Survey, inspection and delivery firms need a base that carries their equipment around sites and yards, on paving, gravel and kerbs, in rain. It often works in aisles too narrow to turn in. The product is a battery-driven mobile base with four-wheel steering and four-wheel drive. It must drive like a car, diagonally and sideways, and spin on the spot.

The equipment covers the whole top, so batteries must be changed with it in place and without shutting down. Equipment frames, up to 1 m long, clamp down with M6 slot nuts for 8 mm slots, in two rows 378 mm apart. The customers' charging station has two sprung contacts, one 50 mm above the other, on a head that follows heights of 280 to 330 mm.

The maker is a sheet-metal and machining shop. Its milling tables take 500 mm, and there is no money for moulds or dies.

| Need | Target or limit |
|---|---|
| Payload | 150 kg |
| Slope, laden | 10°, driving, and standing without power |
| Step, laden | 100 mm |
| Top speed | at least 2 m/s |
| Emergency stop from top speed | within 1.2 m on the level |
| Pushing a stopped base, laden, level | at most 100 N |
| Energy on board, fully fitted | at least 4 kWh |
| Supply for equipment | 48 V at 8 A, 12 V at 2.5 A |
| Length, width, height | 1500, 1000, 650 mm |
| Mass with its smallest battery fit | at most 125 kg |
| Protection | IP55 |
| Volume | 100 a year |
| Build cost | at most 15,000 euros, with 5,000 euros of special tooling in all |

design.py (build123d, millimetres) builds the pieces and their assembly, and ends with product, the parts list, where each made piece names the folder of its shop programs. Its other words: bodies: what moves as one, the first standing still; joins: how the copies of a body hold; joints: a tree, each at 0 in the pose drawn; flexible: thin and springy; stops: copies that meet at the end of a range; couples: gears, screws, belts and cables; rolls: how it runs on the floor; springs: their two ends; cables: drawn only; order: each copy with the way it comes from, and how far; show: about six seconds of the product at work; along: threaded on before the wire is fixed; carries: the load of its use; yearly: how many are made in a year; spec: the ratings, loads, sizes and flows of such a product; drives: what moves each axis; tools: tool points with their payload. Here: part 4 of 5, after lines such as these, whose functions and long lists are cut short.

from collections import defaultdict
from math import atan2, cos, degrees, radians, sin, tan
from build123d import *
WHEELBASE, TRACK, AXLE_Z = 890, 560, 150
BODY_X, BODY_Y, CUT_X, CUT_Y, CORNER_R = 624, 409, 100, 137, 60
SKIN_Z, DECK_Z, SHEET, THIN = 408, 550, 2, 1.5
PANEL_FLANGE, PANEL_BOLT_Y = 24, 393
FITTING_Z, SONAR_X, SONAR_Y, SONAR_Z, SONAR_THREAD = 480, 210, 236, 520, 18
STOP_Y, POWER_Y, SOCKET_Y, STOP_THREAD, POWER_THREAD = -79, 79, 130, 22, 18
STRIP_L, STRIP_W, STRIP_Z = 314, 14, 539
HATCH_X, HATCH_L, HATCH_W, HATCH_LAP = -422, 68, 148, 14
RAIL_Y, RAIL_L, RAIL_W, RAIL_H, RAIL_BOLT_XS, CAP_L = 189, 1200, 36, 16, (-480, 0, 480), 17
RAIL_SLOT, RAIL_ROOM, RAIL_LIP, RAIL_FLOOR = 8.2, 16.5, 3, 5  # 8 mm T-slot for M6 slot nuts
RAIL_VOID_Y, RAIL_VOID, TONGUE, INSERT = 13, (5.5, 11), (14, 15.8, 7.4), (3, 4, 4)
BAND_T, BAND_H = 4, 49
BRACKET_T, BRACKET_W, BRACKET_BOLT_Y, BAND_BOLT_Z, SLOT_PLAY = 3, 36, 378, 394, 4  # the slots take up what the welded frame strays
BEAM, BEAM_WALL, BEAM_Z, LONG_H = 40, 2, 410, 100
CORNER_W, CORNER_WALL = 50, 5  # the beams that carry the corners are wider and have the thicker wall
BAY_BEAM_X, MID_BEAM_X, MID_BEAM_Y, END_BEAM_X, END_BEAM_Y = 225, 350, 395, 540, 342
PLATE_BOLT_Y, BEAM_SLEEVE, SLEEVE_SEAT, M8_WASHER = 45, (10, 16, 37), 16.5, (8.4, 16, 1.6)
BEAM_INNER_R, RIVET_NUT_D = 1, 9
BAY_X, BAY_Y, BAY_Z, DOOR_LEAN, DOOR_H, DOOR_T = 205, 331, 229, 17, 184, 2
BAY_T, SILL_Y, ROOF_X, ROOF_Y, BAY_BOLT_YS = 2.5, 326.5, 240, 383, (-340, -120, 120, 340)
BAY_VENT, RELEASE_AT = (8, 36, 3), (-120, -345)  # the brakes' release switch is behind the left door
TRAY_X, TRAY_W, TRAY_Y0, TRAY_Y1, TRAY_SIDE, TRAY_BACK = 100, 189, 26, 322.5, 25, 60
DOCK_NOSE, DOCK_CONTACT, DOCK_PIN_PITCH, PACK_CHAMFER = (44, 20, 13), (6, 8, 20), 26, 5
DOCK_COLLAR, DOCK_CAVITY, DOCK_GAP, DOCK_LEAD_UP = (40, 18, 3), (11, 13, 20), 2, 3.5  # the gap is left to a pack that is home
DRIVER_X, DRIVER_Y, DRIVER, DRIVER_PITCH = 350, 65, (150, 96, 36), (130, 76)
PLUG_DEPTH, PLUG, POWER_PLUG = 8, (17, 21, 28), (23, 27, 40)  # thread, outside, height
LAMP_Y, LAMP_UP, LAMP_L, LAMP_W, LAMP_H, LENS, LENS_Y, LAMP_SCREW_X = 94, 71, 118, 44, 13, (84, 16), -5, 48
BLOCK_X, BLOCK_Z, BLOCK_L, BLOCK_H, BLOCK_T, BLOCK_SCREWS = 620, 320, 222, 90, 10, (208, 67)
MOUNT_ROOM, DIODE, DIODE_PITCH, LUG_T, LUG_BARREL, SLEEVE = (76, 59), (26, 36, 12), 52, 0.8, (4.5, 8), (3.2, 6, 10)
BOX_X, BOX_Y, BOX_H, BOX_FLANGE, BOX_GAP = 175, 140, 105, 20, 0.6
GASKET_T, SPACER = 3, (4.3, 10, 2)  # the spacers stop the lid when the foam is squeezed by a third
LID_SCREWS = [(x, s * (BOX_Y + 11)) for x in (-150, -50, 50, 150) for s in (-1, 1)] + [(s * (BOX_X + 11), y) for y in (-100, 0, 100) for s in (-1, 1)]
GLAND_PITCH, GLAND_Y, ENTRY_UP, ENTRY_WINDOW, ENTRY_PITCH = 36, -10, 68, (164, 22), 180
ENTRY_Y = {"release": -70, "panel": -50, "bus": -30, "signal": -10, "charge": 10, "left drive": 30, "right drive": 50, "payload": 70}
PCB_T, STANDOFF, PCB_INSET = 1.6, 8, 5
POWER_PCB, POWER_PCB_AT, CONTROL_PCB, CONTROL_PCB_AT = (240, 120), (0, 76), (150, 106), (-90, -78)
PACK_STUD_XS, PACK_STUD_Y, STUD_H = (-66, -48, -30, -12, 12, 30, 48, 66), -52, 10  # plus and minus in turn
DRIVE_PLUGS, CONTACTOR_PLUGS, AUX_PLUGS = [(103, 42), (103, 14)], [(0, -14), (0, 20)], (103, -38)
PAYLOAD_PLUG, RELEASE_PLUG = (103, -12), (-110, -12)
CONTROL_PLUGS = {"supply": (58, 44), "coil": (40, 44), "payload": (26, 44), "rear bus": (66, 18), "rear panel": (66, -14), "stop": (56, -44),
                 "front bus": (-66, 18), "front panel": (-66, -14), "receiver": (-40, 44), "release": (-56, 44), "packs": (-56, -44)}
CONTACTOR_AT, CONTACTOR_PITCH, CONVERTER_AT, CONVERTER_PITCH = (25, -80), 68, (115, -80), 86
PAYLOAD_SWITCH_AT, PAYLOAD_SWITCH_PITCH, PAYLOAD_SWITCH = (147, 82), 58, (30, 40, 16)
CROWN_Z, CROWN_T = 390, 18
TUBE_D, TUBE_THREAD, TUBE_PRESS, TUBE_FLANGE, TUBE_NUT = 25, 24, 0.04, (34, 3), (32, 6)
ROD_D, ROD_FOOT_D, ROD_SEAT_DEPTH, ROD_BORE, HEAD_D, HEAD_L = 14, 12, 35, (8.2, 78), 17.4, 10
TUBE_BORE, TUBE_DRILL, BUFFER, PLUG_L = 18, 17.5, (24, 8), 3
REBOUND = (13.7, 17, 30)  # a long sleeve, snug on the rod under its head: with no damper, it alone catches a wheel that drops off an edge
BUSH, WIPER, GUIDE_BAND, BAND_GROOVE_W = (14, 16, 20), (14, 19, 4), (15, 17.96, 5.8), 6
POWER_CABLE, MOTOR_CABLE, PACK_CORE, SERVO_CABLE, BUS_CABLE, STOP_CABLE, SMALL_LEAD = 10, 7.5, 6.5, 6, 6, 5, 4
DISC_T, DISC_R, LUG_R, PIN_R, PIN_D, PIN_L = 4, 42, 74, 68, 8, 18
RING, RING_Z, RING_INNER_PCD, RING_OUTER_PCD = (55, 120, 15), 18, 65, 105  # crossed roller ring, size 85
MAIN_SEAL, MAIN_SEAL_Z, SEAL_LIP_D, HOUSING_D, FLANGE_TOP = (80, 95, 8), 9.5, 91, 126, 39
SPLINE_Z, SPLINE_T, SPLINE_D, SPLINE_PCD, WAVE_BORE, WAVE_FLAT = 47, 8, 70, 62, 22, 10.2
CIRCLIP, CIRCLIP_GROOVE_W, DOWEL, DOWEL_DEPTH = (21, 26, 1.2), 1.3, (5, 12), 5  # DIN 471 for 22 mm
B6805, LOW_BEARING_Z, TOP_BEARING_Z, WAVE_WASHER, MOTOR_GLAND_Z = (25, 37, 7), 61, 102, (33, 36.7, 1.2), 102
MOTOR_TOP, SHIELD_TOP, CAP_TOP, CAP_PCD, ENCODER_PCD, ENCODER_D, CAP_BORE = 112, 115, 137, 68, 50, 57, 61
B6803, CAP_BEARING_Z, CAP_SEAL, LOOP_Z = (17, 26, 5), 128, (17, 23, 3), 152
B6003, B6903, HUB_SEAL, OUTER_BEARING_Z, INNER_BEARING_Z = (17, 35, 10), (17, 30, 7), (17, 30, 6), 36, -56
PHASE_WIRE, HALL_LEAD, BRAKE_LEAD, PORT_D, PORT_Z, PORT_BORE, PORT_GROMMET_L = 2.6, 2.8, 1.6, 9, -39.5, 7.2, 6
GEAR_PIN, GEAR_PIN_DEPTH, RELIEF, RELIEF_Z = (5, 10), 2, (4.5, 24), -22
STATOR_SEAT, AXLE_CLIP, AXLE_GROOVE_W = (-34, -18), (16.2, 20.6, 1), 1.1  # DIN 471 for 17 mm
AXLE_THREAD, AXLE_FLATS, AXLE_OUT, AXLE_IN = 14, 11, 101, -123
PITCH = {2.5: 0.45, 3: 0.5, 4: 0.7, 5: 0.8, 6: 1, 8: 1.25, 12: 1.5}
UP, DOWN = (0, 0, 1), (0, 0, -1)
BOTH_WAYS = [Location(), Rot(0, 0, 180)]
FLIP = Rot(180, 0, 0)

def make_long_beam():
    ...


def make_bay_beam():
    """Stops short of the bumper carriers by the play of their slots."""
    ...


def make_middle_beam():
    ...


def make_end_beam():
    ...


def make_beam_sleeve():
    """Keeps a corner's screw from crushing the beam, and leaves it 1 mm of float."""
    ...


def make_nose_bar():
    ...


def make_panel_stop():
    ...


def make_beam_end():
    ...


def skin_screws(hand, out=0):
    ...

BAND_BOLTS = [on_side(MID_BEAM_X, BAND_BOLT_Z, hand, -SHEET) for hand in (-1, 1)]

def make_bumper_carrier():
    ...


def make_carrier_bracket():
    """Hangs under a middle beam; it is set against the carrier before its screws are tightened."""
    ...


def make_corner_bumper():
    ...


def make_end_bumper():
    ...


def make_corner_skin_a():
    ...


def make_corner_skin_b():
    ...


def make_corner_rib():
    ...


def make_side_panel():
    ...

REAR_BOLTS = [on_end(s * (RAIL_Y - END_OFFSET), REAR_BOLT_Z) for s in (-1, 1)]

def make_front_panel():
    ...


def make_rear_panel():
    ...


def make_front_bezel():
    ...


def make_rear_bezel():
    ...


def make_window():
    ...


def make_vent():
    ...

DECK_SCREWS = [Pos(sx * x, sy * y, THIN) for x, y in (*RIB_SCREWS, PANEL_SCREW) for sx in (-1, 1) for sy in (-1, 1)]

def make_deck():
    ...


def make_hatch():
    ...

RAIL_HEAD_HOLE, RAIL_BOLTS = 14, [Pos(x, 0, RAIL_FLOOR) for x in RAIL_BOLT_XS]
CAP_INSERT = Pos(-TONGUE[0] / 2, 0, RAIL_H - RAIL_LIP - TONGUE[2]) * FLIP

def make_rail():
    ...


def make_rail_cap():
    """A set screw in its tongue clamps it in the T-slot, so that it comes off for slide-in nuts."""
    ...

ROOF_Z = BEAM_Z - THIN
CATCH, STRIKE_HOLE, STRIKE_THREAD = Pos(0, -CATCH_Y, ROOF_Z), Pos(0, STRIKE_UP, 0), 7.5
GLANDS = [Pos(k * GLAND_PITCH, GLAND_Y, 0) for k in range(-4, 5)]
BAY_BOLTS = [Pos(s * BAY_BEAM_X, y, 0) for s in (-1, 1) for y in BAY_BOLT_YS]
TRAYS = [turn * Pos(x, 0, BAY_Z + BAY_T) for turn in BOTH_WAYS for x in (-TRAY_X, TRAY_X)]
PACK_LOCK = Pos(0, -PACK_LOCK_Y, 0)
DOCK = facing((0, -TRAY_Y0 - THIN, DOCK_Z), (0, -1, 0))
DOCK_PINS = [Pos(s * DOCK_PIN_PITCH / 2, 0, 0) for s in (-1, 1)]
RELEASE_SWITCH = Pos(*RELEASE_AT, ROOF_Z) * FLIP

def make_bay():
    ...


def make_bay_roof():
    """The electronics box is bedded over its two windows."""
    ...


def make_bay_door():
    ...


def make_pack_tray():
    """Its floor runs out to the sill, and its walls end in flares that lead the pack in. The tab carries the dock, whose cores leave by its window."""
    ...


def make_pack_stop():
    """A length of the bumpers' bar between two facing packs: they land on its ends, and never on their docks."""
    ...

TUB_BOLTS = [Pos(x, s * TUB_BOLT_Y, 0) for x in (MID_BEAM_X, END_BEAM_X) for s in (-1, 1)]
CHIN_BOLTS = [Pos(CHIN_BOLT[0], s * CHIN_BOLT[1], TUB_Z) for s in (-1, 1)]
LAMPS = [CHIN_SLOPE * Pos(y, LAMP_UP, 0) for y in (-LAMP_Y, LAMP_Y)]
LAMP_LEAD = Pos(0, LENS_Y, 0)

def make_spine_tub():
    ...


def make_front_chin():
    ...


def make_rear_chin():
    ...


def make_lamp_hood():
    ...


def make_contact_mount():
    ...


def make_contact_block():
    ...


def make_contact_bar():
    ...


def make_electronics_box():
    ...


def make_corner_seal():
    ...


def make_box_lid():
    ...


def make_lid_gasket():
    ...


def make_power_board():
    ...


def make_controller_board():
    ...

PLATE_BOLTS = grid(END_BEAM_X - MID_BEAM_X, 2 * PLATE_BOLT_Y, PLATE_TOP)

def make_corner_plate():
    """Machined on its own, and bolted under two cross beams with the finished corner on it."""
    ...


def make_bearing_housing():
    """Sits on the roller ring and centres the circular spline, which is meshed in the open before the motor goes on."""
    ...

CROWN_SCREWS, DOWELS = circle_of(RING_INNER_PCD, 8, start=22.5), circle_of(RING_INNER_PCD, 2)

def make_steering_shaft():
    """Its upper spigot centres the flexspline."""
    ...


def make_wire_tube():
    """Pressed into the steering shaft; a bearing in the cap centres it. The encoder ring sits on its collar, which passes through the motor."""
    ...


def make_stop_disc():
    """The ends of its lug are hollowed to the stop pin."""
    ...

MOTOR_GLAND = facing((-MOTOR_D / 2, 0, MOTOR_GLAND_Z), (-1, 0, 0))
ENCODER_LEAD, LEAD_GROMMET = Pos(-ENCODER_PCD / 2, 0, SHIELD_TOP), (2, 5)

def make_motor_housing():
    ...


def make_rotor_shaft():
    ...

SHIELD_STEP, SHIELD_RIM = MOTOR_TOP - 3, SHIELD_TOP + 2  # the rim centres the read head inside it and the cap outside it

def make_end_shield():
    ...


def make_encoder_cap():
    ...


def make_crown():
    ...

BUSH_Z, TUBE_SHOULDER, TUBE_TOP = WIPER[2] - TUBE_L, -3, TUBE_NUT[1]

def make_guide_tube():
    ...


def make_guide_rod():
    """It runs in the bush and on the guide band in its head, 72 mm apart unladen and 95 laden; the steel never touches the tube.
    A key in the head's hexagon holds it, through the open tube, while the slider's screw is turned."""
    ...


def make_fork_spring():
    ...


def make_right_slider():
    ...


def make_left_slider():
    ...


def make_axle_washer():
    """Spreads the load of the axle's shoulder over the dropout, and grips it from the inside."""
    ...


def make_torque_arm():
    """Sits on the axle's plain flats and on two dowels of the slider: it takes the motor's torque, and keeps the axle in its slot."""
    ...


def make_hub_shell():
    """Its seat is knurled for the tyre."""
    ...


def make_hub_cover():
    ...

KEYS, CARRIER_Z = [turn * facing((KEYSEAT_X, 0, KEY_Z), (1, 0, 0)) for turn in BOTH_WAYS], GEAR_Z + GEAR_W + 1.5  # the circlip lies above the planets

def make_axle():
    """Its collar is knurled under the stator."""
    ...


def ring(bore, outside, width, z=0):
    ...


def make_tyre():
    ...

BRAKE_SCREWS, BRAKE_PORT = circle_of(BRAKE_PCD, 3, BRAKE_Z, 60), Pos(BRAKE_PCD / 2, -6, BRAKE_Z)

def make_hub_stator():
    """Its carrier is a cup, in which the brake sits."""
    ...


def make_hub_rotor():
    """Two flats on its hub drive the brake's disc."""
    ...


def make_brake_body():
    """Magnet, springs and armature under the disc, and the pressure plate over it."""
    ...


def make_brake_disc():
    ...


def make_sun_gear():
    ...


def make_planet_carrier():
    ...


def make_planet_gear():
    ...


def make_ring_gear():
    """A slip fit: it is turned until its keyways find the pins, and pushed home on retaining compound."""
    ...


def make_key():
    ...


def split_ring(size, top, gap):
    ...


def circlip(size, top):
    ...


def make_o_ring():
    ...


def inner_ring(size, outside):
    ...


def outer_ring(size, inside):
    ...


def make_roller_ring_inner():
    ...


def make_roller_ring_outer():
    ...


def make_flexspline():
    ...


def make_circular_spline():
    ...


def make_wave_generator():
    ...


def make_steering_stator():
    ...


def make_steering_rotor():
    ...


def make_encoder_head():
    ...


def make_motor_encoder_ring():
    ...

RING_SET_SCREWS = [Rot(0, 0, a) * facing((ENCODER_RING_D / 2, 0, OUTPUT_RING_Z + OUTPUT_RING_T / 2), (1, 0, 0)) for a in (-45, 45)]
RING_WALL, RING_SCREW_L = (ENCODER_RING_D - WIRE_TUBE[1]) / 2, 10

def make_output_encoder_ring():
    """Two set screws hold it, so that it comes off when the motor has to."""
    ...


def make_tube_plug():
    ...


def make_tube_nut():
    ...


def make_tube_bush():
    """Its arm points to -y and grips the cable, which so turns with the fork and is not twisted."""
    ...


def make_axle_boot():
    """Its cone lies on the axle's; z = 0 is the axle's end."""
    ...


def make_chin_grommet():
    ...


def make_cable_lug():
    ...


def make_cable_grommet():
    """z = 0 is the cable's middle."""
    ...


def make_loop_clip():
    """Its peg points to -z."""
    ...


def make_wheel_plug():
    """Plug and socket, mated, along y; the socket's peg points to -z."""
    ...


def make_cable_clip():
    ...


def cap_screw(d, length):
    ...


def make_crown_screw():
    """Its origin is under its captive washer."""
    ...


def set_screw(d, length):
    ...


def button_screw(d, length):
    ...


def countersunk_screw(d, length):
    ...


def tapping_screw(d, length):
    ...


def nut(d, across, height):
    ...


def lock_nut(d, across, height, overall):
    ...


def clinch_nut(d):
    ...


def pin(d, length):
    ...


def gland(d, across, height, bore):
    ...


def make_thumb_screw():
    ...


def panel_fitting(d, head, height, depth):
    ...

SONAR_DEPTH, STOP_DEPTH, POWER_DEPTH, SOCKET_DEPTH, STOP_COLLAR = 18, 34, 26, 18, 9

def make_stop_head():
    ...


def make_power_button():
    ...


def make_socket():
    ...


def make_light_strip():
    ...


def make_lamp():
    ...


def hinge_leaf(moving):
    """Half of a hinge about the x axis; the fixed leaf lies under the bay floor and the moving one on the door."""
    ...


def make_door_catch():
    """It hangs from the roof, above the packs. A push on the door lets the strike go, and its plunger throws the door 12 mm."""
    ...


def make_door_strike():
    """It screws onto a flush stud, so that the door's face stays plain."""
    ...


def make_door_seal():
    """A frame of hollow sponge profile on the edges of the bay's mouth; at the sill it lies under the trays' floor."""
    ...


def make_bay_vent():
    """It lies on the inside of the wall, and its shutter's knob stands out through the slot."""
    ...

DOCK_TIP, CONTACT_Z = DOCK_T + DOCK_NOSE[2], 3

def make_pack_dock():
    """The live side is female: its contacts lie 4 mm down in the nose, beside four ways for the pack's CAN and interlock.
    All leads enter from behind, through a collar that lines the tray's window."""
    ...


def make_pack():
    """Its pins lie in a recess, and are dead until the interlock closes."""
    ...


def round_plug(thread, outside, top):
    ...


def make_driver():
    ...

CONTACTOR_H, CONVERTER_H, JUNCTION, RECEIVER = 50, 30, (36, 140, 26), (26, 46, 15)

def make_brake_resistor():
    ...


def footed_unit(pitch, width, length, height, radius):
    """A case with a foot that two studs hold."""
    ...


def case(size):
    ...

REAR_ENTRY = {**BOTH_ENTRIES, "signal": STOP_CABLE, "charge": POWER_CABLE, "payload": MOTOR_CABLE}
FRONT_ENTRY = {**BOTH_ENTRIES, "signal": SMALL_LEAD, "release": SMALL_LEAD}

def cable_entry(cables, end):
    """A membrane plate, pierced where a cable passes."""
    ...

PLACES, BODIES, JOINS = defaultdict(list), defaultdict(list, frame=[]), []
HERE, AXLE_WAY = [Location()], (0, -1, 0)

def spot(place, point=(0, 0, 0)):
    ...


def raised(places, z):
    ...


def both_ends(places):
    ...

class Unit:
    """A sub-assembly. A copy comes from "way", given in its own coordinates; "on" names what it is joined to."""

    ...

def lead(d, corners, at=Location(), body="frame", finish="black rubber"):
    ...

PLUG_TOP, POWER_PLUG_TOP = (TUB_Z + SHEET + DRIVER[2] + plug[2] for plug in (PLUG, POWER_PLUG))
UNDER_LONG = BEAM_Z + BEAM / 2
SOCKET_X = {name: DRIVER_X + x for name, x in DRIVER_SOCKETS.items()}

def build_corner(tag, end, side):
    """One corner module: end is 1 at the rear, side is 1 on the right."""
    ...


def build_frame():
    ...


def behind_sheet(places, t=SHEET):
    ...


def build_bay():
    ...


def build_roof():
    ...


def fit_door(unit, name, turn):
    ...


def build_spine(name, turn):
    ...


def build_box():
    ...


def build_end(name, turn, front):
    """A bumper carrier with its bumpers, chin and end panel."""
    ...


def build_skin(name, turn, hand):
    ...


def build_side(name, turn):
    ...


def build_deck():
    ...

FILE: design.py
def build_robot():
    robot = Unit("robot")
    ladder, crosses = build_frame()
    robot.take(ladder)
    clips = [Pos(end * SOCKET_X[name], side * (RAIL_Y - 7), BEAM_Z + BEAM) for side in (-1, 1) for end in (-1, 1) for name in ("steering", "wheel")]
    robot.fit("Cable clip", clips, DOWN, 15, on=["Long beam-1", "Long beam-2"], how="glue")
    robot.take(build_roof(), DOWN, 60)
    robot.take(build_box(), UP, 160)
    JOINS.append(["Electronics box-1", "Bay roof-1", "glue"])  # bedded in sealant
    robot.fit("Gland M16", [p * FLIP for p in raised(GLANDS, ROOF_Z)])
    robot.fit("Gland nut", raised(GLANDS, BEAM_Z + THIN), travel=150)
    robot.take(build_bay(), DOWN, 60)
    robot.fit("Button screw M6x16", [Pos(0, 0, ROOF_Z - BAY_T) * p * FLIP for p in BAY_BOLTS])
    for name, turn in zip(("rear spine", "front spine"), BOTH_WAYS):
        robot.take(build_spine(name, turn), DOWN, 200)
    robot.fit("Button screw M6x16", both_ends([Pos(0, 0, BEAM_Z - SHEET) * p * FLIP for p in TUB_BOLTS]))
    robot.fit("Junction box", both_ends([Pos(MID_BEAM_X, 0, BEAM_Z + BEAM)]), travel=120, on=crosses["Middle beam"], how="glue")  # foam tape
    for name, turn in zip(("rear", "front"), BOTH_WAYS):
        robot.take(build_end(name, turn, name == "front"), (1, 0, 0), 420)
        brackets = [turn * Pos(MID_BEAM_X, 0, 0) * hand for hand in BOTH_WAYS]
        robot.fit("Carrier bracket", brackets, DOWN)
        robot.fit("Button screw M5x8", behind_sheet([turn * p for p in BAND_BOLTS], BAND_T + BRACKET_T), travel=30)
        robot.fit("Button screw M6x16", [p * Pos(0, BRACKET_BOLT_Y, BEAM_Z - BRACKET_T) * FLIP for p in brackets])
        robot.fit("Button screw M5x8", [turn * p * Pos(0, 0, -SHEET) * FLIP for p in CHIN_BOLTS])
    for tag, end, side in CORNERS:
        robot.take(build_corner(tag, end, side), DOWN, 170)
        top = Pos(end * WHEELBASE / 2, side * TRACK / 2, CROWN_Z)
        sleeves = [top * p for p in raised(PLATE_BOLTS, CORNER_WALL + BEAM_SLEEVE[2])]
        robot.fit("Washer M8", sleeves, travel=120)
        robot.fit("Cap screw M8x55", raised(sleeves, M8_WASHER[2]), travel=170)
        robot.fit("Gland M12", [top * Rot(0, 0, 90 - 90 * end) * MOTOR_GLAND], travel=30)
    robot.fit("Button screw M5x8", REAR_BOLTS)
    for name, turn in zip(("right side", "left side"), BOTH_WAYS):
        robot.take(build_side(name, turn), (0, 1, 0), 60)
    robot.fit("Button screw M6x16", both_ends([Pos(s * BAY_BEAM_X, PANEL_BOLT_Y, SKIN_Z) * FLIP for s in (-1, 1)]))
    for tag, end, side in CORNERS:
        turn, hand = BOTH_WAYS[end < 0], end * side
        robot.take(build_skin(f"skin {tag}", turn, hand), UP, 170)
        robot.fit("Button screw M4x8", [turn * p for p in skin_screws(hand)])
    rim, lid_screws = Pos(0, 0, BEAM_Z + BOX_H), [Pos(x, y, BEAM_Z + BOX_H) for x, y in LID_SCREWS]
    robot.fit("Lid gasket", [rim])
    robot.fit("Lid spacer", lid_screws, on=["Electronics box-1"], how="glue")  # they stay on when the lid comes off
    robot.fit("Box lid", raised([rim], SPACER[2]))
    robot.fit("Button screw M4x10", raised(lid_screws, SPACER[2] + THIN))
    robot.take(build_deck())
    robot.fit("Button screw M4x8", [Pos(0, 0, DECK_Z) * p for p in DECK_SCREWS])
    rails = [Pos(0, y, DECK_Z + THIN) for y in (-RAIL_Y, RAIL_Y)]
    robot.fit("Rail", rails)
    robot.fit("Countersunk screw M6x20", [rail * p for rail in rails for p in RAIL_BOLTS])
    ends = [rail * turn * Pos(RAIL_L / 2, 0, 0) for rail in rails for turn in BOTH_WAYS]
    for k, place in enumerate(ends, 1):
        cap = Unit(f"rail cap {k}", place)
        cap.fit("Cap insert", [CAP_INSERT], on=cap.fit("Rail cap"))
        robot.take(cap, (1, 0, 0), 40)
    robot.fit("Set screw M3x6", [p * Pos(-TONGUE[0] / 2, 0, RAIL_FLOOR + 6) for p in ends])
    robot.fit("Battery pack", raised(TRAYS[:1], THIN), (0, -1, 0), 400)
    robot.fit("Thumb screw", raised([TRAYS[0] * PACK_LOCK], THIN + 3), travel=20)
    for name, turn in zip(("left door", "right door"), BOTH_WAYS):
        fit_door(robot, name, turn)
    return robot


def lay_harness():
    """The cables of the body; those of the corner modules are laid with them."""
    d, pcb, high = POWER_CABLE, BEAM_Z + STANDOFF + PCB_T, BEAM_Z + ENTRY_UP
    on_power = lambda x, y: (POWER_PCB_AT[0] + x, POWER_PCB_AT[1] + y)
    on_control = lambda name: tuple(a + b for a, b in zip(CONTROL_PCB_AT, CONTROL_PLUGS[name]))
    arch = lambda a, a_z, b, b_z, z: [(*a, a_z), (*a, z), (*b, z), (*b, b_z)]
    leaves = lambda plug, end, y, z=high, via=(): [(*plug, pcb), (*plug, z), *[(*p, z) for p in via], (end * (BOX_X - 27), y, high)]
    contactor_top, converter_top, hub_z = BEAM_Z + THIN + CONTACTOR_H, BEAM_Z + THIN + CONVERTER_H, BEAM_Z + BEAM + JUNCTION[2] / 2

    # The cores leave each dock backward and rise between the trays; a pack's plus is the same pin on either side of the robot
    docks, under_roof, stud = [tray * DOCK for tray in (TRAYS[3], TRAYS[0], TRAYS[1], TRAYS[2])], SKIN_Z - 50, pcb + STUD_H
    ways = GLANDS[1::-1] + GLANDS[2:4] + GLANDS[5:7] + GLANDS[:-3:-1]
    for k, (pole, way, x) in enumerate(zip([dock * p for dock in docks for p in DOCK_PINS], ways, PACK_STUD_XS)):
        bend, through = spot(pole, (0, 0, 4 - TRAY_Y0 - THIN)), spot(way)[:2]
        lead(PACK_CORE, [spot(pole, (0, 0, CONTACT_Z)), bend, (through[0], bend[1], under_roof - 20),
                         *arch(through, under_roof + 10, on_power(x, PACK_STUD_Y), stud, stud + 22 + 9 * (k in (1, 6)))], finish=("red rubber", "black rubber")[k % 2])
    upper, lower = ([spot(dock, (0, up, DOCK_CAVITY[2] - DOCK_COLLAR[2])) for dock in docks] for up in (DOCK_LEAD_UP, -DOCK_LEAD_UP))
    lead(SMALL_LEAD, upper[:2])
    lead(SMALL_LEAD, upper[2:])
    lead(SMALL_LEAD, [lower[0], (-TRAY_X, -GLAND_Y, lower[0][2]), (TRAY_X, -GLAND_Y, lower[3][2]), lower[3]])
    lead(SERVO_CABLE, [lower[1], (-TRAY_X, GLAND_Y / 2, lower[1][2]), (0, GLAND_Y / 2, lower[1][2]),
                       *arch(spot(GLANDS[4])[:2], under_roof, on_control("packs"), pcb, high + 12)])
    for terminal, x in zip(CONTACTOR_PLUGS, (-14, 14)):
        lead(PACK_CORE, arch(on_power(*terminal), stud, (CONTACTOR_AT[0] + x, CONTACTOR_AT[1]), contactor_top, high + 20 + x / 2), finish="red rubber")
    lead(STOP_CABLE, [*leaves(on_control("stop"), 1, ENTRY_Y["signal"], high + 12, [(70, -110), (100, -10)]), (BAY_BEAM_X - 25, ENTRY_Y["signal"], high),
                     (BAY_BEAM_X, ENTRY_Y["signal"], high + 12), (MID_BEAM_X - 50, -20, high + 12), (MID_BEAM_X + 50, -20, high + 8),
                     (END_BEAM_X, STOP_Y, FITTING_Z), (BODY_X - STOP_DEPTH, STOP_Y, FITTING_Z)], finish="yellow rubber")
    lead(SMALL_LEAD, arch(on_control("coil"), pcb, (CONTACTOR_AT[0], CONTACTOR_AT[1] + 16), contactor_top, high + 6))
    lead(SMALL_LEAD, arch(on_power(-AUX_PLUGS[0], AUX_PLUGS[1]), pcb, (CONVERTER_AT[0] + 15, CONVERTER_AT[1] + 20), converter_top, high + 25))
    lead(SMALL_LEAD, arch((CONVERTER_AT[0] - 15, CONVERTER_AT[1] + 20), converter_top, on_control("supply"), pcb, high - 8))
    receiver_z, slack_y = DECK_Z - SHEET - RECEIVER[2] / 2, -100  # the bow lets the deck be lifted and the receiver unplugged
    lead(SMALL_LEAD, [*leaves(on_control("receiver"), -1, ENTRY_Y["signal"]), (-BAY_BEAM_X, ENTRY_Y["signal"], high), (-MID_BEAM_X, slack_y, receiver_z),
                      (HATCH_X, slack_y, receiver_z), (HATCH_X, -RECEIVER[1] / 2, receiver_z)])
    behind, diode_z = END_BEAM_X + 36, BLOCK_Z + 3
    lead(d, [*leaves(on_power(*AUX_PLUGS), 1, ENTRY_Y["charge"]), (BAY_BEAM_X - 30, ENTRY_Y["charge"], high), (BAY_BEAM_X - 10, ENTRY_Y["charge"], high + 12),
             (MID_BEAM_X - 50, 0, high + 8), (behind - 5, 0, high + 8),
             (behind - 5, 0, diode_z), (BLOCK_X - DIODE[2], 0, diode_z)], finish="red rubber")

    on_switch, switch_top = lambda x, y: (PAYLOAD_SWITCH_AT[0] + x, PAYLOAD_SWITCH_AT[1] + y), BEAM_Z + THIN + PAYLOAD_SWITCH[2]
    outlet, release = on_switch(0, ENTRY_Y["payload"] - PAYLOAD_SWITCH_AT[1]), on_power(*RELEASE_PLUG)
    lead(MOTOR_CABLE, arch(on_power(*PAYLOAD_PLUG), pcb, on_switch(5, 12), switch_top, high - 22), finish="red rubber")
    lead(MOTOR_CABLE, [(*outlet, switch_top), (*outlet, high), (BAY_BEAM_X - 15, outlet[1], high), (ROOF_X + 20, SOCKET_Y, FITTING_Z + 4),
                       (BODY_X - SOCKET_DEPTH, SOCKET_Y, FITTING_Z + 4)], finish="red rubber")
    lead(SMALL_LEAD, arch(on_control("payload"), pcb, on_switch(-9, -15), switch_top, high - 14))
    lead(SMALL_LEAD, arch(on_switch(-9, 15), switch_top, (release[0], release[1] + 4), pcb, high + 14))
    lead(SMALL_LEAD, arch(release, pcb, on_control("release"), pcb, high - 10))
    aisle = 10 - BAY_X
    lead(SMALL_LEAD, [*leaves((release[0] + 4, release[1] - 2), -1, ENTRY_Y["release"], high + 10, [(-115, -70)]), (aisle, ENTRY_Y["release"], high),
                      (aisle, 50 - RAIL_Y, UNDER_LONG), (aisle, -50 - RAIL_Y, UNDER_LONG), (*RELEASE_AT, high - 20), spot(RELEASE_SWITCH, (0, 0, -POWER_DEPTH))])

    for end, name in ((1, "rear"), (-1, "front")):
        drop, hub, turn = end * SOCKET_X["power"], MID_BEAM_X + JUNCTION[0] / 2, BOTH_WAYS[end < 0]
        for (x, y), entry, side in zip(DRIVE_PLUGS, (ENTRY_Y["right drive"], ENTRY_Y["left drive"]), (1, -1)):
            lead(d, [*leaves(on_power(end * x, y), end, entry), (end * (BAY_BEAM_X - 15), entry, high), (drop, side * DRIVER_Y, high), (drop, side * DRIVER_Y, POWER_PLUG_TOP)], finish="red rubber")
        down, bus_in, rise = (end * (ROOF_X + 15), ENTRY_Y["bus"]), (end * SOCKET_X["bus in"], -end * DRIVER_Y), high if end > 0 else pcb + 15
        lead(BUS_CABLE, [*leaves(on_control(f"{name} bus"), end, ENTRY_Y["bus"], rise), (*down, high), (*down, PLUG_TOP + 22), (*bus_in, PLUG_TOP + 22), (*bus_in, PLUG_TOP)])
        lead(SERVO_CABLE, [*leaves(on_control(f"{name} panel"), end, ENTRY_Y["panel"], rise, [(55, -100), (95, -50)] * (end > 0)), (end * BAY_BEAM_X, ENTRY_Y["panel"], high),
                           (end * (MID_BEAM_X - 75), ENTRY_Y["panel"], hub_z), (end * (hub - JUNCTION[0]), ENTRY_Y["panel"], hub_z)])
        start = lambda y: [(hub, y, hub_z), (hub + 30, y, hub_z)]
        backs = [(0, FITTING_Z, SONAR_DEPTH)] if end < 0 else [
            (-SOCKET_Y, FITTING_Z, SOCKET_DEPTH), (POWER_Y, FITTING_Z, POWER_DEPTH), (SOCKET_Y, FITTING_Z - 5, SOCKET_DEPTH)]
        for y, z, depth in [*backs, (50, STRIP_Z, SHEET + 5)]:
            lead(SMALL_LEAD, [*start(y / 3), (END_BEAM_X, y, z), (BODY_X - depth, y, z)], turn)
        for s in (-1, 1):
            back, low = BODY_X - SONAR_DEPTH, BEAM_Z + BEAM - 13
            lead(SMALL_LEAD, [*start(s * 60), (END_BEAM_X - 30, s * 150, hub_z), (behind, s * 150, hub_z), (behind, s * 150, low), (behind, s * SONAR_Y, low),
                              (behind, s * SONAR_Y, SONAR_Z - 3), (back, s * SONAR_Y, SONAR_Z - 3)], turn)
            lead(SMALL_LEAD, [(back, s * SONAR_Y, SONAR_Z + 3), (END_BEAM_X, s * SONAR_Y, SONAR_Z + 3), (END_BEAM_X - 30, s * (BODY_Y - 45), SONAR_Z),
                              (SONAR_X, s * (BODY_Y - 45), FITTING_Z), (SONAR_X, s * (BODY_Y - SONAR_DEPTH), FITTING_Z)], turn)
        for lamp in LAMPS * (end < 0):
            bend, back = spot(lamp * LAMP_LEAD, (0, 0, -30)), spot(lamp * LAMP_LEAD, (0, 0, LAMP_H - 8))
            lead(SMALL_LEAD, [*start(bend[1] / 3), (END_BEAM_X - 30, bend[1], hub_z), (*bend[:2], hub_z), bend, back], turn)


CORNERS = [("front left", -1, -1), ("front right", -1, 1), ("rear left", 1, -1), ("rear right", 1, 1)]
ROBOT = build_robot()
lay_harness()


def copies(piece, shape):
    return [place * shape for place in PLACES[piece]]


if __name__ == "__main__":
    assembly = Compound(children=[
        *copies("Long beam", make_long_beam()),  # Long beam
        *copies("Bay beam", make_bay_beam()),  # Bay beam
        *copies("Middle beam", make_middle_beam()),  # Middle beam
        *copies("End beam", make_end_beam()),  # End beam
        *copies("Nose bar", make_nose_bar()),  # Nose bar
        *copies("Panel stop", make_panel_stop()),  # Panel stop
        *copies("Beam end", make_beam_end()),  # Beam end
        *copies("Beam sleeve", make_beam_sleeve()),  # Beam sleeve
        *copies("Corner plate", make_corner_plate()),  # Corner plate
        *copies("Bumper carrier", make_bumper_carrier()),  # Bumper carrier
        *copies("Carrier bracket", make_carrier_bracket()),  # Carrier bracket
        *copies("Corner bumper", make_corner_bumper()),  # Corner bumper
        *copies("End bumper", make_end_bumper()),  # End bumper
        *copies("Corner skin A", make_corner_skin_a()),  # Corner skin A
        *copies("Corner skin B", make_corner_skin_b()),  # Corner skin B
        *copies("Corner rib", make_corner_rib()),  # Corner rib
        *copies("Side panel", make_side_panel()),  # Side panel
        *copies("Front panel", make_front_panel()),  # Front panel
        *copies("Rear panel", make_rear_panel()),  # Rear panel
        *copies("Front bezel", make_front_bezel()),  # Front bezel
        *copies("Rear bezel", make_rear_bezel()),  # Rear bezel
        *copies("Window", make_window()),  # Window
        *copies("Vent", make_vent()),  # Vent
        *copies("Deck", make_deck()),  # Deck
        *copies("Hatch", make_hatch()),  # Hatch
        *copies("Rail", make_rail()),  # Rail
        *copies("Rail cap", make_rail_cap()),  # Rail cap
        *copies("Bay", make_bay()),  # Bay
        *copies("Bay roof", make_bay_roof()),  # Bay roof
        *copies("Bay door", make_bay_door()),  # Bay door
        *copies("Pack tray", make_pack_tray()),  # Pack tray
        *copies("Pack stop", make_pack_stop()),  # Pack stop
        *copies("Spine tub", make_spine_tub()),  # Spine tub
        *copies("Front chin", make_front_chin()),  # Front chin
        *copies("Rear chin", make_rear_chin()),  # Rear chin
        *copies("Lamp hood", make_lamp_hood()),  # Lamp hood
        *copies("Contact mount", make_contact_mount()),  # Contact mount
        *copies("Contact block", make_contact_block()),  # Contact block
        *copies("Contact bar", make_contact_bar()),  # Contact bar
        *copies("Electronics box", make_electronics_box()),  # Electronics box
        *copies("Box lid", make_box_lid()),  # Box lid
        *copies("Lid gasket", make_lid_gasket()),  # Lid gasket
        *copies("Power board", make_power_board()),  # Power board
        *copies("Controller board", make_controller_board()),  # Controller board
        *copies("Bearing housing", make_bearing_housing()),  # Bearing housing
        *copies("Steering shaft", make_steering_shaft()),  # Steering shaft
        *copies("Wire tube", make_wire_tube()),  # Wire tube
        *copies("Stop disc", make_stop_disc()),  # Stop disc
        *copies("Motor housing", make_motor_housing()),  # Motor housing
        *copies("Rotor shaft", make_rotor_shaft()),  # Rotor shaft
        *copies("End shield", make_end_shield()),  # End shield
        *copies("Encoder cap", make_encoder_cap()),  # Encoder cap
        *copies("Crown", make_crown()),  # Crown
        *copies("Guide tube", make_guide_tube()),  # Guide tube
        *copies("Guide rod", make_guide_rod()),  # Guide rod
        *copies("Fork spring", make_fork_spring()),  # Fork spring
        *copies("Left slider", make_left_slider()),  # Left slider
        *copies("Right slider", make_right_slider()),  # Right slider
        *copies("Torque arm", make_torque_arm()),  # Torque arm
        *copies("Hub shell", make_hub_shell()),  # Hub shell
        *copies("Hub cover", make_hub_cover()),  # Hub cover
        *copies("Axle", make_axle()),  # Axle
        *copies("Axle washer", make_axle_washer()),  # Axle washer
        *copies("Tyre", make_tyre()),  # Tyre
        *copies("Hub stator", make_hub_stator()),  # Hub stator
        *copies("Hub rotor", make_hub_rotor()),  # Hub rotor
        *copies("Brake body", make_brake_body()),  # Brake body
        *copies("Brake disc", make_brake_disc()),  # Brake disc
        *copies("Sun gear", make_sun_gear()),  # Sun gear
        *copies("Planet carrier", make_planet_carrier()),  # Planet carrier
        *copies("Planet gear", make_planet_gear()),  # Planet gear
        *copies("Ring gear", make_ring_gear()),  # Ring gear
        *copies("Key", make_key()),  # Key
        *copies("Wheel bearing inner", inner_ring(B6003, 22.8)),  # Wheel bearing inner
        *copies("Wheel bearing outer", outer_ring(B6003, 22.8)),  # Wheel bearing outer
        *copies("Bell bearing inner", inner_ring(B6903, 21.2)),  # Bell bearing inner
        *copies("Bell bearing outer", outer_ring(B6903, 21.2)),  # Bell bearing outer
        *copies("Rotor bearing inner", inner_ring(B6805, 28.8)),  # Rotor bearing inner
        *copies("Rotor bearing outer", outer_ring(B6805, 28.8)),  # Rotor bearing outer
        *copies("Tube bearing inner", inner_ring(B6803, 20)),  # Tube bearing inner
        *copies("Tube bearing outer", outer_ring(B6803, 20)),  # Tube bearing outer
        *copies("Wave washer", ring(*WAVE_WASHER)),  # Wave washer
        *copies("Hub seal", ring(*HUB_SEAL)),  # Hub seal
        *copies("Cover O-ring", make_o_ring()),  # Cover O-ring
        *copies("Roller ring inner", make_roller_ring_inner()),  # Roller ring inner
        *copies("Roller ring outer", make_roller_ring_outer()),  # Roller ring outer
        *copies("Flexspline", make_flexspline()),  # Flexspline
        *copies("Circular spline", make_circular_spline()),  # Circular spline
        *copies("Wave generator", make_wave_generator()),  # Wave generator
        *copies("Steering stator", make_steering_stator()),  # Steering stator
        *copies("Steering rotor", make_steering_rotor()),  # Steering rotor
        *copies("Encoder head", make_encoder_head()),  # Encoder head
        *copies("Motor encoder ring", make_motor_encoder_ring()),  # Motor encoder ring
        *copies("Output encoder ring", make_output_encoder_ring()),  # Output encoder ring
        *copies("Steering seal", ring(*MAIN_SEAL)),  # Steering seal
        *copies("Cap seal", ring(*CAP_SEAL)),  # Cap seal
        *copies("Rotor circlip", circlip(CIRCLIP, SPLINE_Z)),  # Rotor circlip
        *copies("Axle circlip", circlip(AXLE_CLIP, CARRIER_Z)),  # Axle circlip
        *copies("Dowel", pin(*DOWEL)),  # Dowel
        *copies("Gear pin", pin(*GEAR_PIN)),  # Gear pin
        *copies("Loop clip", make_loop_clip()),  # Loop clip
        *copies("Wheel plug", make_wheel_plug()),  # Wheel plug
        *copies("Cable clip", make_cable_clip()),  # Cable clip
        *copies("Corner seal", make_corner_seal()),  # Corner seal
        *copies("Cable grommet", make_cable_grommet()),  # Cable grommet
        *copies("Stop pin", pin(PIN_D, PIN_L)),  # Stop pin
        *copies("Tube bush", make_tube_bush()),  # Tube bush
        *copies("Axle boot", make_axle_boot()),  # Axle boot
        *copies("Chin grommet", make_chin_grommet()),  # Chin grommet
        *copies("Charge diode", footed_unit(DIODE_PITCH, *DIODE, 3)),  # Charge diode
        *copies("Cable lug", make_cable_lug()),  # Cable lug
        *copies("Terminal sleeve", ring(*SLEEVE)),  # Terminal sleeve
        *copies("Port grommet", ring(PORT_BORE, PORT_D, PORT_GROMMET_L)),  # Port grommet
        *copies("Shield grommet", ring(*LEAD_GROMMET, SHIELD_TOP - SHIELD_STEP)),  # Shield grommet
        *copies("Lock nut M3", lock_nut(3, 5.5, 2.4, 4)),  # Lock nut M3
        *copies("Lid spacer", ring(*SPACER)),  # Lid spacer
        *copies("Door strike", make_door_strike()),  # Door strike
        *copies("Door seal", make_door_seal()),  # Door seal

        *copies("Bay vent", make_bay_vent()),  # Bay vent
        *copies("Guide bush", ring(*BUSH)),  # Guide bush
        *copies("Guide band", split_ring(GUIDE_BAND, GUIDE_BAND[2] / 2, 1)),  # Guide band
        *copies("Tube nut", make_tube_nut()),  # Tube nut
        *copies("Wiper", ring(*WIPER)),  # Wiper
        *copies("Rebound ring", ring(*REBOUND)),  # Rebound ring
        *copies("Buffer", ring(ROD_D - 0.5, *BUFFER)),  # Buffer
        *copies("Tube plug", make_tube_plug()),  # Tube plug
        *copies("Battery pack", make_pack()),  # Battery pack
        *copies("Pack dock", make_pack_dock()),  # Pack dock
        *copies("Dock contact", ring(*DOCK_CONTACT)),  # Dock contact
        *copies("Driver plug", round_plug(*PLUG)),  # Driver plug
        *copies("Power plug", round_plug(*POWER_PLUG)),  # Power plug
        *copies("Motor driver", make_driver()),  # Motor driver
        *copies("Brake resistor", make_brake_resistor()),  # Brake resistor
        *copies("Contactor", footed_unit(CONTACTOR_PITCH, 48, 48, CONTACTOR_H, 20)),  # Contactor
        *copies("Converter", footed_unit(CONVERTER_PITCH, 74, 68, CONVERTER_H, 4)),  # Converter
        *copies("Payload switch", footed_unit(PAYLOAD_SWITCH_PITCH, *PAYLOAD_SWITCH, 3)),  # Payload switch
        *copies("Junction box", case(JUNCTION)),  # Junction box
        *copies("Radio receiver", case(RECEIVER)),  # Radio receiver
        *copies("Rear cable entry", cable_entry(REAR_ENTRY, 1)),  # Rear cable entry
        *copies("Front cable entry", cable_entry(FRONT_ENTRY, -1)),  # Front cable entry
        *copies("Ultrasonic sensor", panel_fitting(SONAR_THREAD, 20, 3, SONAR_DEPTH)),  # Ultrasonic sensor
        *copies("Stop switch", panel_fitting(STOP_THREAD, 27, STOP_COLLAR, STOP_DEPTH)),  # Stop switch
        *copies("Stop button", make_stop_head()),  # Stop button
        *copies("Power button", make_power_button()),  # Power button
        *copies("Release switch", make_power_button()),  # Release switch
        *copies("Socket", make_socket()),  # Socket
        *copies("Light strip", make_light_strip()),  # Light strip
        *copies("Lamp", make_lamp()),  # Lamp
        *copies("Hinge fixed leaf", hinge_leaf(False)),  # Hinge fixed leaf
        *copies("Hinge moving leaf", hinge_leaf(True)),  # Hinge moving leaf
        *copies("Door catch", make_door_catch()),  # Door catch
        *copies("Gland M12", gland(12, 15, 22, SERVO_CABLE)),  # Gland M12
        *copies("Gland M16", gland(16, 19, 25, PACK_CORE)),  # Gland M16
        *copies("Gland nut", nut(16, 20, 4)),  # Gland nut
        *copies("Panel nut M18", nut(18, 22, 4)),  # Panel nut M18
        *copies("Panel nut M22", nut(22, 27, 4)),  # Panel nut M22
        *copies("Rivet nut", ring(6, RIVET_NUT_D, 16, -16)),  # Rivet nut
        *copies("Thumb screw", make_thumb_screw()),  # Thumb screw
        *copies("Axle nut", lock_nut(AXLE_THREAD, 22, 9.5, 14)),  # Axle nut
        *copies("Lock nut M4", lock_nut(4, 7, 3.2, 5)),  # Lock nut M4
        *copies("Standoff", ring(3, 4.2, STANDOFF)),  # Standoff
        *copies("Hinge screw", button_screw(3, 6)),  # Hinge screw
        *copies("Sill screw", button_screw(3, 5)),  # Sill screw
        *copies("Socket screw", button_screw(3, 8)),  # Socket screw
        *copies("Cover screw", countersunk_screw(4, 20)),  # Cover screw
        *copies("Crown screw", make_crown_screw()),  # Crown screw
        *copies("Cap insert", ring(*INSERT, -INSERT[2])),  # Cap insert
        *copies("Set screw M2.5x10", set_screw(2.5, RING_SCREW_L)),  # Set screw M2.5x10
        *copies("Set screw M3x6", set_screw(3, 6)),  # Set screw M3x6
        *copies("Washer M8", ring(*M8_WASHER)),  # Washer M8
        *copies("Clinch nut M3", clinch_nut(3)),  # Clinch nut M3
        *copies("Clinch nut M4", clinch_nut(4)),  # Clinch nut M4
        *copies("Clinch nut M5", clinch_nut(5)),  # Clinch nut M5
        *copies("Clinch nut M6", clinch_nut(6)),  # Clinch nut M6
        *copies("Box stud", pin(4, 12)),  # Box stud
        *copies("Hatch stud", pin(4, 10)),  # Hatch stud
        *copies("Door stud", pin(3, 8)),  # Door stud
        *copies("Panel stud", pin(4, 12)),  # Panel stud
        *copies("Cap screw M3x10", cap_screw(3, 10)),  # Cap screw M3x10
        *copies("Cap screw M3x12", cap_screw(3, 12)),  # Cap screw M3x12
        *copies("Cap screw M3x16", cap_screw(3, 16)),  # Cap screw M3x16
        *copies("Cap screw M3x30", cap_screw(3, 30)),  # Cap screw M3x30
        *copies("Cap screw M4x12", cap_screw(4, 12)),  # Cap screw M4x12
        *copies("Cap screw M4x20", cap_screw(4, 20)),  # Cap screw M4x20
        *copies("Cap screw M5x30", cap_screw(5, 30)),  # Cap screw M5x30
        *copies("Cap screw M8x55", cap_screw(8, 55)),  # Cap screw M8x55
        *copies("Button screw M3x6", button_screw(3, 6)),  # Button screw M3x6
        *copies("Button screw M3x8", button_screw(3, 8)),  # Button screw M3x8
        *copies("Button screw M3x10", button_screw(3, 10)),  # Button screw M3x10
        *copies("Button screw M4x8", button_screw(4, 8)),  # Button screw M4x8
        *copies("Button screw M4x10", button_screw(4, 10)),  # Button screw M4x10
        *copies("Button screw M5x8", button_screw(5, 8)),  # Button screw M5x8
        *copies("Button screw M6x16", button_screw(6, 16)),  # Button screw M6x16
        *copies("Countersunk screw M3x10", countersunk_screw(3, 10)),  # Countersunk screw M3x10
        *copies("Countersunk screw M3x20", countersunk_screw(3, 20)),  # Countersunk screw M3x20
        *copies("Countersunk screw M6x20", countersunk_screw(6, 20)),  # Countersunk screw M6x20
        *copies("Countersunk screw M6x25", countersunk_screw(6, 25)),  # Countersunk screw M6x25
        *copies("Tapping screw 3.5x9.5", tapping_screw(3.5, 9.5)),  # Tapping screw 3.5x9.5
        *copies("Tapping screw 4.2x16", tapping_screw(4.2, 16)),  # Tapping screw 4.2x16
        *copies("Tapping screw 4.8x19", tapping_screw(4.8, 19)),  # Tapping screw 4.8x19
    ])


def tapped(d, places, depth, pitch=None):
    return [{"male": False, "d": d, "pitch": pitch or PITCH[d], "from": spot(p), "to": spot(p, (0, 0, -depth))} for p in places]


def barrel(d, places=HERE, length=10):
    return [{**thread, "male": True} for thread in tapped(d, places, length, 1)]


def steer(*angles):
    return {f"steering {tag}": angle for (tag, _, _), angle in zip(CORNERS, angles)}


def each_corner(joint, *values):
    return {f"{joint} {tag}": value for (tag, _, _), value in zip(CORNERS, values)}


SHEET_ALLOY, PLATE_ALLOY, PROFILE_ALLOY = "aluminium 5052-H32", "aluminium 6061-T6", "aluminium 6063-T6"
BLACK, WHITE, GREY, DECK_GREY, ANODISED = "#2b2b2d paint", "#ececec paint", "#c4c4c6 paint", "#38383a paint", "black anodised"
BLACK_PLASTIC, RUBBER = "#2c2c2e plastic", "black rubber"
SERVO = "frameless servo motor 48 V 200 W, 0.64 N m rated, 1.9 N m peak: stator 60 x 22 and magnet ring"
HUB_MOTOR = "frameless outrunner motor 48 V 600 W, 4.7 N m rated, 14 N m peak: stator 100 x 24 with Hall sensors, and magnet bell"
HUB_BRAKE = "slim spring-applied holding brake 72 x 19, 4.5 N m, released by 48 V 10 W"
PLANETARY = "planetary gear set 5:1 for a geared hub motor, 70 N m peak"
STRAIN_WAVE = "strain wave gear set size 20, 100:1, 40 N m rated, 107 N m peak"
ROLLER_RING = "crossed roller bearing 55x120x15, 29.5 kN static, with 8 mounting holes in each ring"
STOP_SWITCH = "emergency stop switch 22 mm, latching, two normally closed contacts, 6 A, IP65"
DRIVE_UNIT = ("two-channel servo driver 48 V, 40 A and 15 A peak, CAN, 12 V logic input, quick stop and safe torque off (12 V to run), supply current limit, "
              "48 V brake output with external release input, brake chopper with thermal switch input, soft start, IP67")
ENTRY_PLATE = "membrane cable entry plate with grommets, 8 ways, IP65"
HINGE = "torque hinge 30 mm, 0.25 N m"
SPIN, TURN_R, PAYLOAD_KG = round(degrees(atan2(WHEELBASE, TRACK))), 810, 150
INNER_LOCK, OUTER_LOCK = (round(degrees(atan2(WHEELBASE / 2, TURN_R + s * TRACK / 2))) for s in (-1, 1))

product = {
    "name": "Four-wheel-steer, four-wheel-drive mobile base",
    "yearly": 100,
    "pieces": {
        "Long beam": {"folder": "long_beam", "material": PROFILE_ALLOY, "finish": BLACK},
        "Bay beam": {"folder": "bay_beam", "material": PROFILE_ALLOY, "finish": BLACK},
        "Middle beam": {"folder": "middle_beam", "material": PLATE_ALLOY, "finish": BLACK},
        "End beam": {"folder": "end_beam", "material": PLATE_ALLOY, "finish": BLACK},
        "Nose bar": {"folder": "nose_bar", "material": PROFILE_ALLOY, "finish": BLACK},
        "Panel stop": {"folder": "panel_stop", "material": PROFILE_ALLOY, "finish": BLACK},
        "Beam end": {"folder": "beam_end", "material": PLATE_ALLOY, "finish": BLACK},
        "Beam sleeve": {"folder": "beam_sleeve", "material": PLATE_ALLOY, "finish": BLACK},
        "Corner plate": {"folder": "corner_plate", "material": PLATE_ALLOY, "finish": ANODISED},
        "Bumper carrier": {"folder": "bumper_carrier", "material": SHEET_ALLOY, "finish": BLACK},
        "Carrier bracket": {"folder": "carrier_bracket", "material": SHEET_ALLOY, "finish": BLACK},
        "Corner bumper": {"folder": "corner_bumper", "material": "HDPE", "finish": BLACK_PLASTIC},
        "End bumper": {"folder": "end_bumper", "material": "HDPE", "finish": BLACK_PLASTIC},
        "Corner skin A": {"folder": "corner_skin_a", "material": SHEET_ALLOY, "finish": WHITE},
        "Corner skin B": {"folder": "corner_skin_b", "material": SHEET_ALLOY, "finish": WHITE},
        "Corner rib": {"folder": "corner_rib", "material": SHEET_ALLOY, "finish": WHITE},
        "Side panel": {"folder": "side_panel", "material": SHEET_ALLOY, "finish": WHITE},
        "Front panel": {"folder": "front_panel", "material": SHEET_ALLOY, "finish": WHITE},
        "Rear panel": {"folder": "rear_panel", "material": SHEET_ALLOY, "finish": WHITE},
        "Front bezel": {"folder": "front_bezel", "material": "ASA", "finish": BLACK_PLASTIC},
        "Rear bezel": {"folder": "rear_bezel", "material": "ASA", "finish": BLACK_PLASTIC},
        "Window": {"folder": "window", "material": "acrylic", "finish": "clear"},
        "Vent": {"folder": "vent", "material": "ASA", "finish": BLACK_PLASTIC},
        "Deck": {"folder": "deck", "material": SHEET_ALLOY, "finish": DECK_GREY},
        "Hatch": {"folder": "hatch", "material": "acrylic", "finish": "#48484a plastic"},
        "Rail": {"folder": "rail", "material": PROFILE_ALLOY, "finish": "aluminium"},
        "Rail cap": {"folder": "rail_cap", "material": "ASA", "finish": BLACK_PLASTIC},
        "Bay": {"folder": "bay", "material": SHEET_ALLOY, "finish": BLACK},
        "Bay roof": {"folder": "bay_roof", "material": SHEET_ALLOY, "finish": BLACK},
        "Bay door": {"folder": "bay_door", "material": SHEET_ALLOY, "finish": BLACK},
        "Pack tray": {"folder": "pack_tray", "material": SHEET_ALLOY, "finish": BLACK},
        "Spine tub": {"folder": "spine_tub", "material": SHEET_ALLOY, "finish": BLACK},
        "Front chin": {"folder": "front_chin", "material": SHEET_ALLOY, "finish": GREY},
        "Rear chin": {"folder": "rear_chin", "material": SHEET_ALLOY, "finish": GREY},
        "Lamp hood": {"folder": "lamp_hood", "material": "ASA", "finish": BLACK_PLASTIC},
        "Contact mount": {"folder": "contact_mount", "material": "PETG", "finish": BLACK_PLASTIC},
        "Contact block": {"folder": "contact_block", "material": "acetal (POM)", "finish": BLACK_PLASTIC},
        "Contact bar": {"folder": "contact_bar", "material": "brass C260", "finish": "nickel"},
        "Electronics box": {"folder": "electronics_box", "material": SHEET_ALLOY, "finish": "aluminium"},
        "Box lid": {"folder": "box_lid", "material": SHEET_ALLOY, "finish": "aluminium"},
        "Lid gasket": {"folder": "lid_gasket", "material": "foam", "finish": RUBBER},
        "Power board": {"folder": "power_board", "material": "FR4", "finish": "green plastic"},
        "Controller board": {"folder": "controller_board", "material": "FR4", "finish": "green plastic"},
        "Bearing housing": {"folder": "bearing_housing", "material": PLATE_ALLOY, "finish": ANODISED},
        "Steering shaft": {"folder": "steering_shaft", "material": "aluminium 7075-T6", "finish": ANODISED},
        "Wire tube": {"folder": "wire_tube", "material": "stainless steel 304", "finish": "stainless steel"},
        "Stop disc": {"folder": "stop_disc", "material": PLATE_ALLOY, "finish": ANODISED},
        "Motor housing": {"folder": "motor_housing", "material": PLATE_ALLOY, "finish": ANODISED},
        "Rotor shaft": {"folder": "rotor_shaft", "material": "stainless steel 303", "finish": "stainless steel"},
        "End shield": {"folder": "end_shield", "material": PLATE_ALLOY, "finish": ANODISED},
        "Encoder cap": {"folder": "encoder_cap", "material": PLATE_ALLOY, "finish": ANODISED},
        "Crown": {"folder": "crown", "material": PLATE_ALLOY, "finish": ANODISED},
        "Guide tube": {"folder": "guide_tube", "material": "aluminium 7075-T6", "finish": ANODISED, "threads": barrel(TUBE_THREAD, [Pos(0, 0, TUBE_TOP)], TUBE_TOP - TUBE_SHOULDER / 2)},
        "Guide rod": {"folder": "guide_rod", "material": "alloy steel 42CrMo4", "finish": "chrome"},
        "Fork spring": {"folder": "fork_spring", "material": "spring steel", "finish": "black paint"},
        "Left slider": {"folder": "left_slider", "material": PLATE_ALLOY, "finish": ANODISED},
        "Right slider": {"folder": "right_slider", "material": PLATE_ALLOY, "finish": ANODISED},
        "Torque arm": {"folder": "torque_arm", "material": "wear steel 450 HB", "finish": BLACK},
        "Hub shell": {"folder": "hub_shell", "material": PLATE_ALLOY, "finish": ANODISED},
        "Hub cover": {"folder": "hub_cover", "material": PLATE_ALLOY, "finish": ANODISED},
        "Axle": {"folder": "axle", "material": "alloy steel 42CrMo4", "finish": "nickel"},
        "Axle washer": {"folder": "axle_washer", "material": "structural steel S355", "finish": "zinc steel"},
        "Pack stop": {"folder": "pack_stop", "material": "HDPE", "finish": BLACK_PLASTIC},
        "Tyre": {"bought": "airless tyre 300 x 116 of microcellular polyurethane, road tread, for a 140 mm split rim", "grams": 2200, "finish": RUBBER, "material": "TPU"},
        "Hub stator": {"bought": HUB_MOTOR, "grams": 1150, "finish": "copper", "material": "steel"},
        "Hub rotor": {"bought": HUB_MOTOR, "grams": 620, "finish": "steel", "material": "steel"},
        "Brake body": {"bought": HUB_BRAKE, "grams": 390, "finish": "zinc steel", "material": "steel", "threads": tapped(3, [p * FLIP for p in BRAKE_SCREWS], 8)},
        "Brake disc": {"bought": HUB_BRAKE, "grams": 20, "finish": "dark grey plastic"},
        "Sun gear": {"bought": PLANETARY, "grams": 28, "finish": "steel", "material": "steel"},
        "Planet carrier": {"bought": PLANETARY, "grams": 230, "finish": "steel", "material": "steel"},
        "Planet gear": {"bought": PLANETARY, "grams": 35, "finish": "white plastic"},
        "Ring gear": {"bought": PLANETARY, "grams": 200, "finish": "steel", "material": "steel"},
        "Key": {"bought": "parallel key DIN 6885 A 5x5x14", "grams": 3, "finish": "steel", "material": "steel"},
        "Wheel bearing inner": {"bought": "BEARING 6003"},
        "Wheel bearing outer": {"bought": "BEARING 6003"},
        "Bell bearing inner": {"bought": "BEARING 6903"},
        "Bell bearing outer": {"bought": "BEARING 6903"},
        "Rotor bearing inner": {"bought": "BEARING 6805"},
        "Rotor bearing outer": {"bought": "BEARING 6805"},
        "Tube bearing inner": {"bought": "BEARING 6803"},
        "Tube bearing outer": {"bought": "BEARING 6803"},
        "Wave washer": {"bought": "bearing preload wave washer for a 37 mm bore, free height 2.5, 60 N fitted", "grams": 1, "finish": "blackened steel", "material": "spring steel"},
        "Hub seal": {"bought": "radial lip seal 17x30x6", "grams": 6, "finish": RUBBER, "material": "rubber NBR"},
        "Cover O-ring": {"bought": "ORING 121.7x1.5"},
        "Roller ring inner": {"bought": ROLLER_RING, "grams": 400, "finish": "steel", "material": "steel", "threads": tapped(5, [p * FLIP for p in CROWN_SCREWS], RING[2])},
        "Roller ring outer": {"bought": ROLLER_RING, "grams": 600, "finish": "steel", "material": "steel"},
        "Flexspline": {"bought": STRAIN_WAVE, "grams": 60, "finish": "steel", "material": "steel"},
        "Circular spline": {"bought": STRAIN_WAVE, "grams": 115, "finish": "steel", "material": "steel"},
        "Wave generator": {"bought": STRAIN_WAVE, "grams": 90, "finish": "steel", "material": "steel"},
        "Steering stator": {"bought": SERVO, "grams": 280, "finish": "copper", "material": "steel"},
        "Steering rotor": {"bought": SERVO, "grams": 65, "finish": "steel", "material": "steel"},
        "Encoder head": {"bought": "read head of a dual absolute magnetic encoder, 5 V, 17 bit", "grams": 15, "finish": "green plastic"},
        "Motor encoder ring": {"bought": "magnetic encoder ring 22x38x3", "grams": 14, "finish": "steel", "material": "steel"},
        "Output encoder ring": {"bought": "magnetic encoder ring 17x38x4, tapped for two M2.5 set screws", "grams": 24, "finish": "steel", "material": "steel",
                                "threads": tapped(2.5, RING_SET_SCREWS, RING_WALL)},
        "Steering seal": {"bought": "radial lip seal 80x95x8", "grams": 30, "finish": RUBBER, "material": "rubber NBR"},
        "Cap seal": {"bought": "radial lip seal 17x23x3", "grams": 2, "finish": RUBBER, "material": "rubber NBR"},
        "Rotor circlip": {"bought": "circlip DIN 471 22x1.2", "grams": 2, "finish": "blackened steel", "material": "spring steel", "flexible": True},
        "Axle circlip": {"bought": "circlip DIN 471 17x1", "grams": 1, "finish": "blackened steel", "material": "spring steel", "flexible": True},
        "Dowel": {"bought": "ISO2338 5x12"},
        "Gear pin": {"bought": "ISO2338 5x10"},
        "Loop clip": {"bought": "push-in fir-tree cable clip for a 5 mm hole and a 7.5 mm cable", "grams": 1, "finish": BLACK_PLASTIC, "material": "PA6"},
        "Wheel plug": {"bought": "keyed in-line hub motor connector, 3 x 45 A and 7 signal pins, IP67, on a fir-tree mount", "grams": 30, "finish": BLACK_PLASTIC, "material": "PA6"},
        "Cable clip": {"bought": "self-adhesive cable clamp with a 20 mm stand-off", "grams": 2, "finish": BLACK_PLASTIC, "material": "PA6"},
        "Corner seal": {"bought": "bead of silicone sealant", "grams": 14, "finish": "grey rubber", "material": "silicone"},
        "Cable grommet": {"bought": "strain-relief grommet for a 10 mm slot and a 7.5 mm cable", "grams": 1, "finish": RUBBER, "material": "rubber EPDM"},
        "Stop pin": {"bought": "ISO2338 8x18"},
        "Tube bush": {"bought": "right-angle strain-relief bush, ribbed, for a 14 mm bore and a 7.5 mm cable", "grams": 2, "finish": BLACK_PLASTIC, "material": "PA6"},
        "Axle boot": {"bought": "sealing grommet and cable boot for a 14 mm axle", "grams": 1, "finish": RUBBER, "material": "rubber EPDM"},
        "Chin grommet": {"bought": "open grommet for a 24 mm hole in 2 mm sheet", "grams": 2, "finish": RUBBER, "material": "rubber EPDM"},
        "Charge diode": {"bought": "potted ideal-diode module 60 V 40 A", "grams": 30, "finish": BLACK_PLASTIC},
        "Cable lug": {"bought": "crimp ring terminal M3, 2.5 mm2", "grams": 1, "finish": "nickel", "material": "copper"},
        "Terminal sleeve": {"bought": "brass spacer 3.2x6x10", "grams": 2, "finish": "nickel", "material": "brass"},
        "Port grommet": {"bought": "silicone grommet for a 9 mm hole", "grams": 0.2, "finish": RUBBER, "material": "silicone"},
        "Shield grommet": {"bought": "silicone grommet for a 5 mm hole", "grams": 0.1, "finish": RUBBER, "material": "silicone"},
        "Lock nut M3": {"bought": "ISO10511 M3"},
        "Lid spacer": {"bought": "spacer 4.3x10x2", "grams": 0.2, "finish": "aluminium", "material": "aluminium"},
        "Door strike": {"bought": "screw-on strike pin 5x14, M3, for a push-to-open latch", "grams": 2, "finish": "stainless steel", "material": "stainless steel", "threads": tapped(3, [FLIP], STRIKE_THREAD)},
        "Door seal": {"bought": "hollow EPDM sponge edge seal, 25 N/m closed, 1.2 m joined to a frame", "grams": 25, "finish": RUBBER, "material": "foam"},
        "Bay vent": {"bought": "self-adhesive membrane vent with slide shutter, 8 x 36, IP65", "grams": 2, "finish": BLACK_PLASTIC, "material": "PA6"},
        "Guide bush": {"bought": "PTFE-lined wrapped bush 14x16x20", "grams": 7, "finish": "bronze", "material": "bronze"},
        "Guide band": {"bought": "split PTFE-bronze piston guide ring 15x18x5.8", "grams": 1, "finish": "brown plastic", "material": "PTFE", "flexible": True},
        "Tube nut": {"bought": "slotted ring nut M24x1, 32x6", "grams": 15, "finish": "blackened steel", "material": "steel", "threads": tapped(TUBE_THREAD, [FLIP], TUBE_NUT[1], 1)},
        "Wiper": {"bought": "rod wiper 14x19x4", "grams": 1, "finish": RUBBER, "material": "rubber NBR"},
        "Rebound ring": {"bought": "polyurethane buffer sleeve 13.7x17x30, 95 Shore A", "grams": 3, "finish": RUBBER, "material": "TPU"},
        "Buffer": {"bought": "rubber buffer ring 14x24x8", "grams": 3, "finish": RUBBER, "material": "rubber NR"},
        "Tube plug": {"bought": "ribbed, vented push-in plug for an 18 mm bore", "grams": 1, "finish": BLACK_PLASTIC, "material": "LDPE"},
        "Battery pack": {"bought": "LiFePO4 battery pack 48 V 24 Ah, 60 A, with BMS protection and CAN, thermistor, fuse, precharge and interlocked hot-swap switch", "grams": 11000, "finish": "dark grey paint"},
        "Pack dock": {"bought": "touch-proof blind-mate battery socket 48 V 75 A with 4 signal ways, keyed, wired from the rear, with contacts that float 1 mm", "grams": 50, "finish": BLACK_PLASTIC},
        "Dock contact": {"bought": "socket contact for a 6 mm pin, silver-plated, 75 A", "grams": 5, "finish": "nickel", "material": "brass"},
        "Driver plug": {"bought": "field-wired keyed circular plug M17, 20 A, IP67", "grams": 30, "finish": "nickel", "threads": tapped(PLUG[0], [FLIP], PLUG_DEPTH, 1)},
        "Power plug": {"bought": "field-wired keyed circular power plug M23, 30 A, 4 mm2, IP67", "grams": 60, "finish": "nickel", "threads": tapped(POWER_PLUG[0], [FLIP], PLUG_DEPTH, 1)},
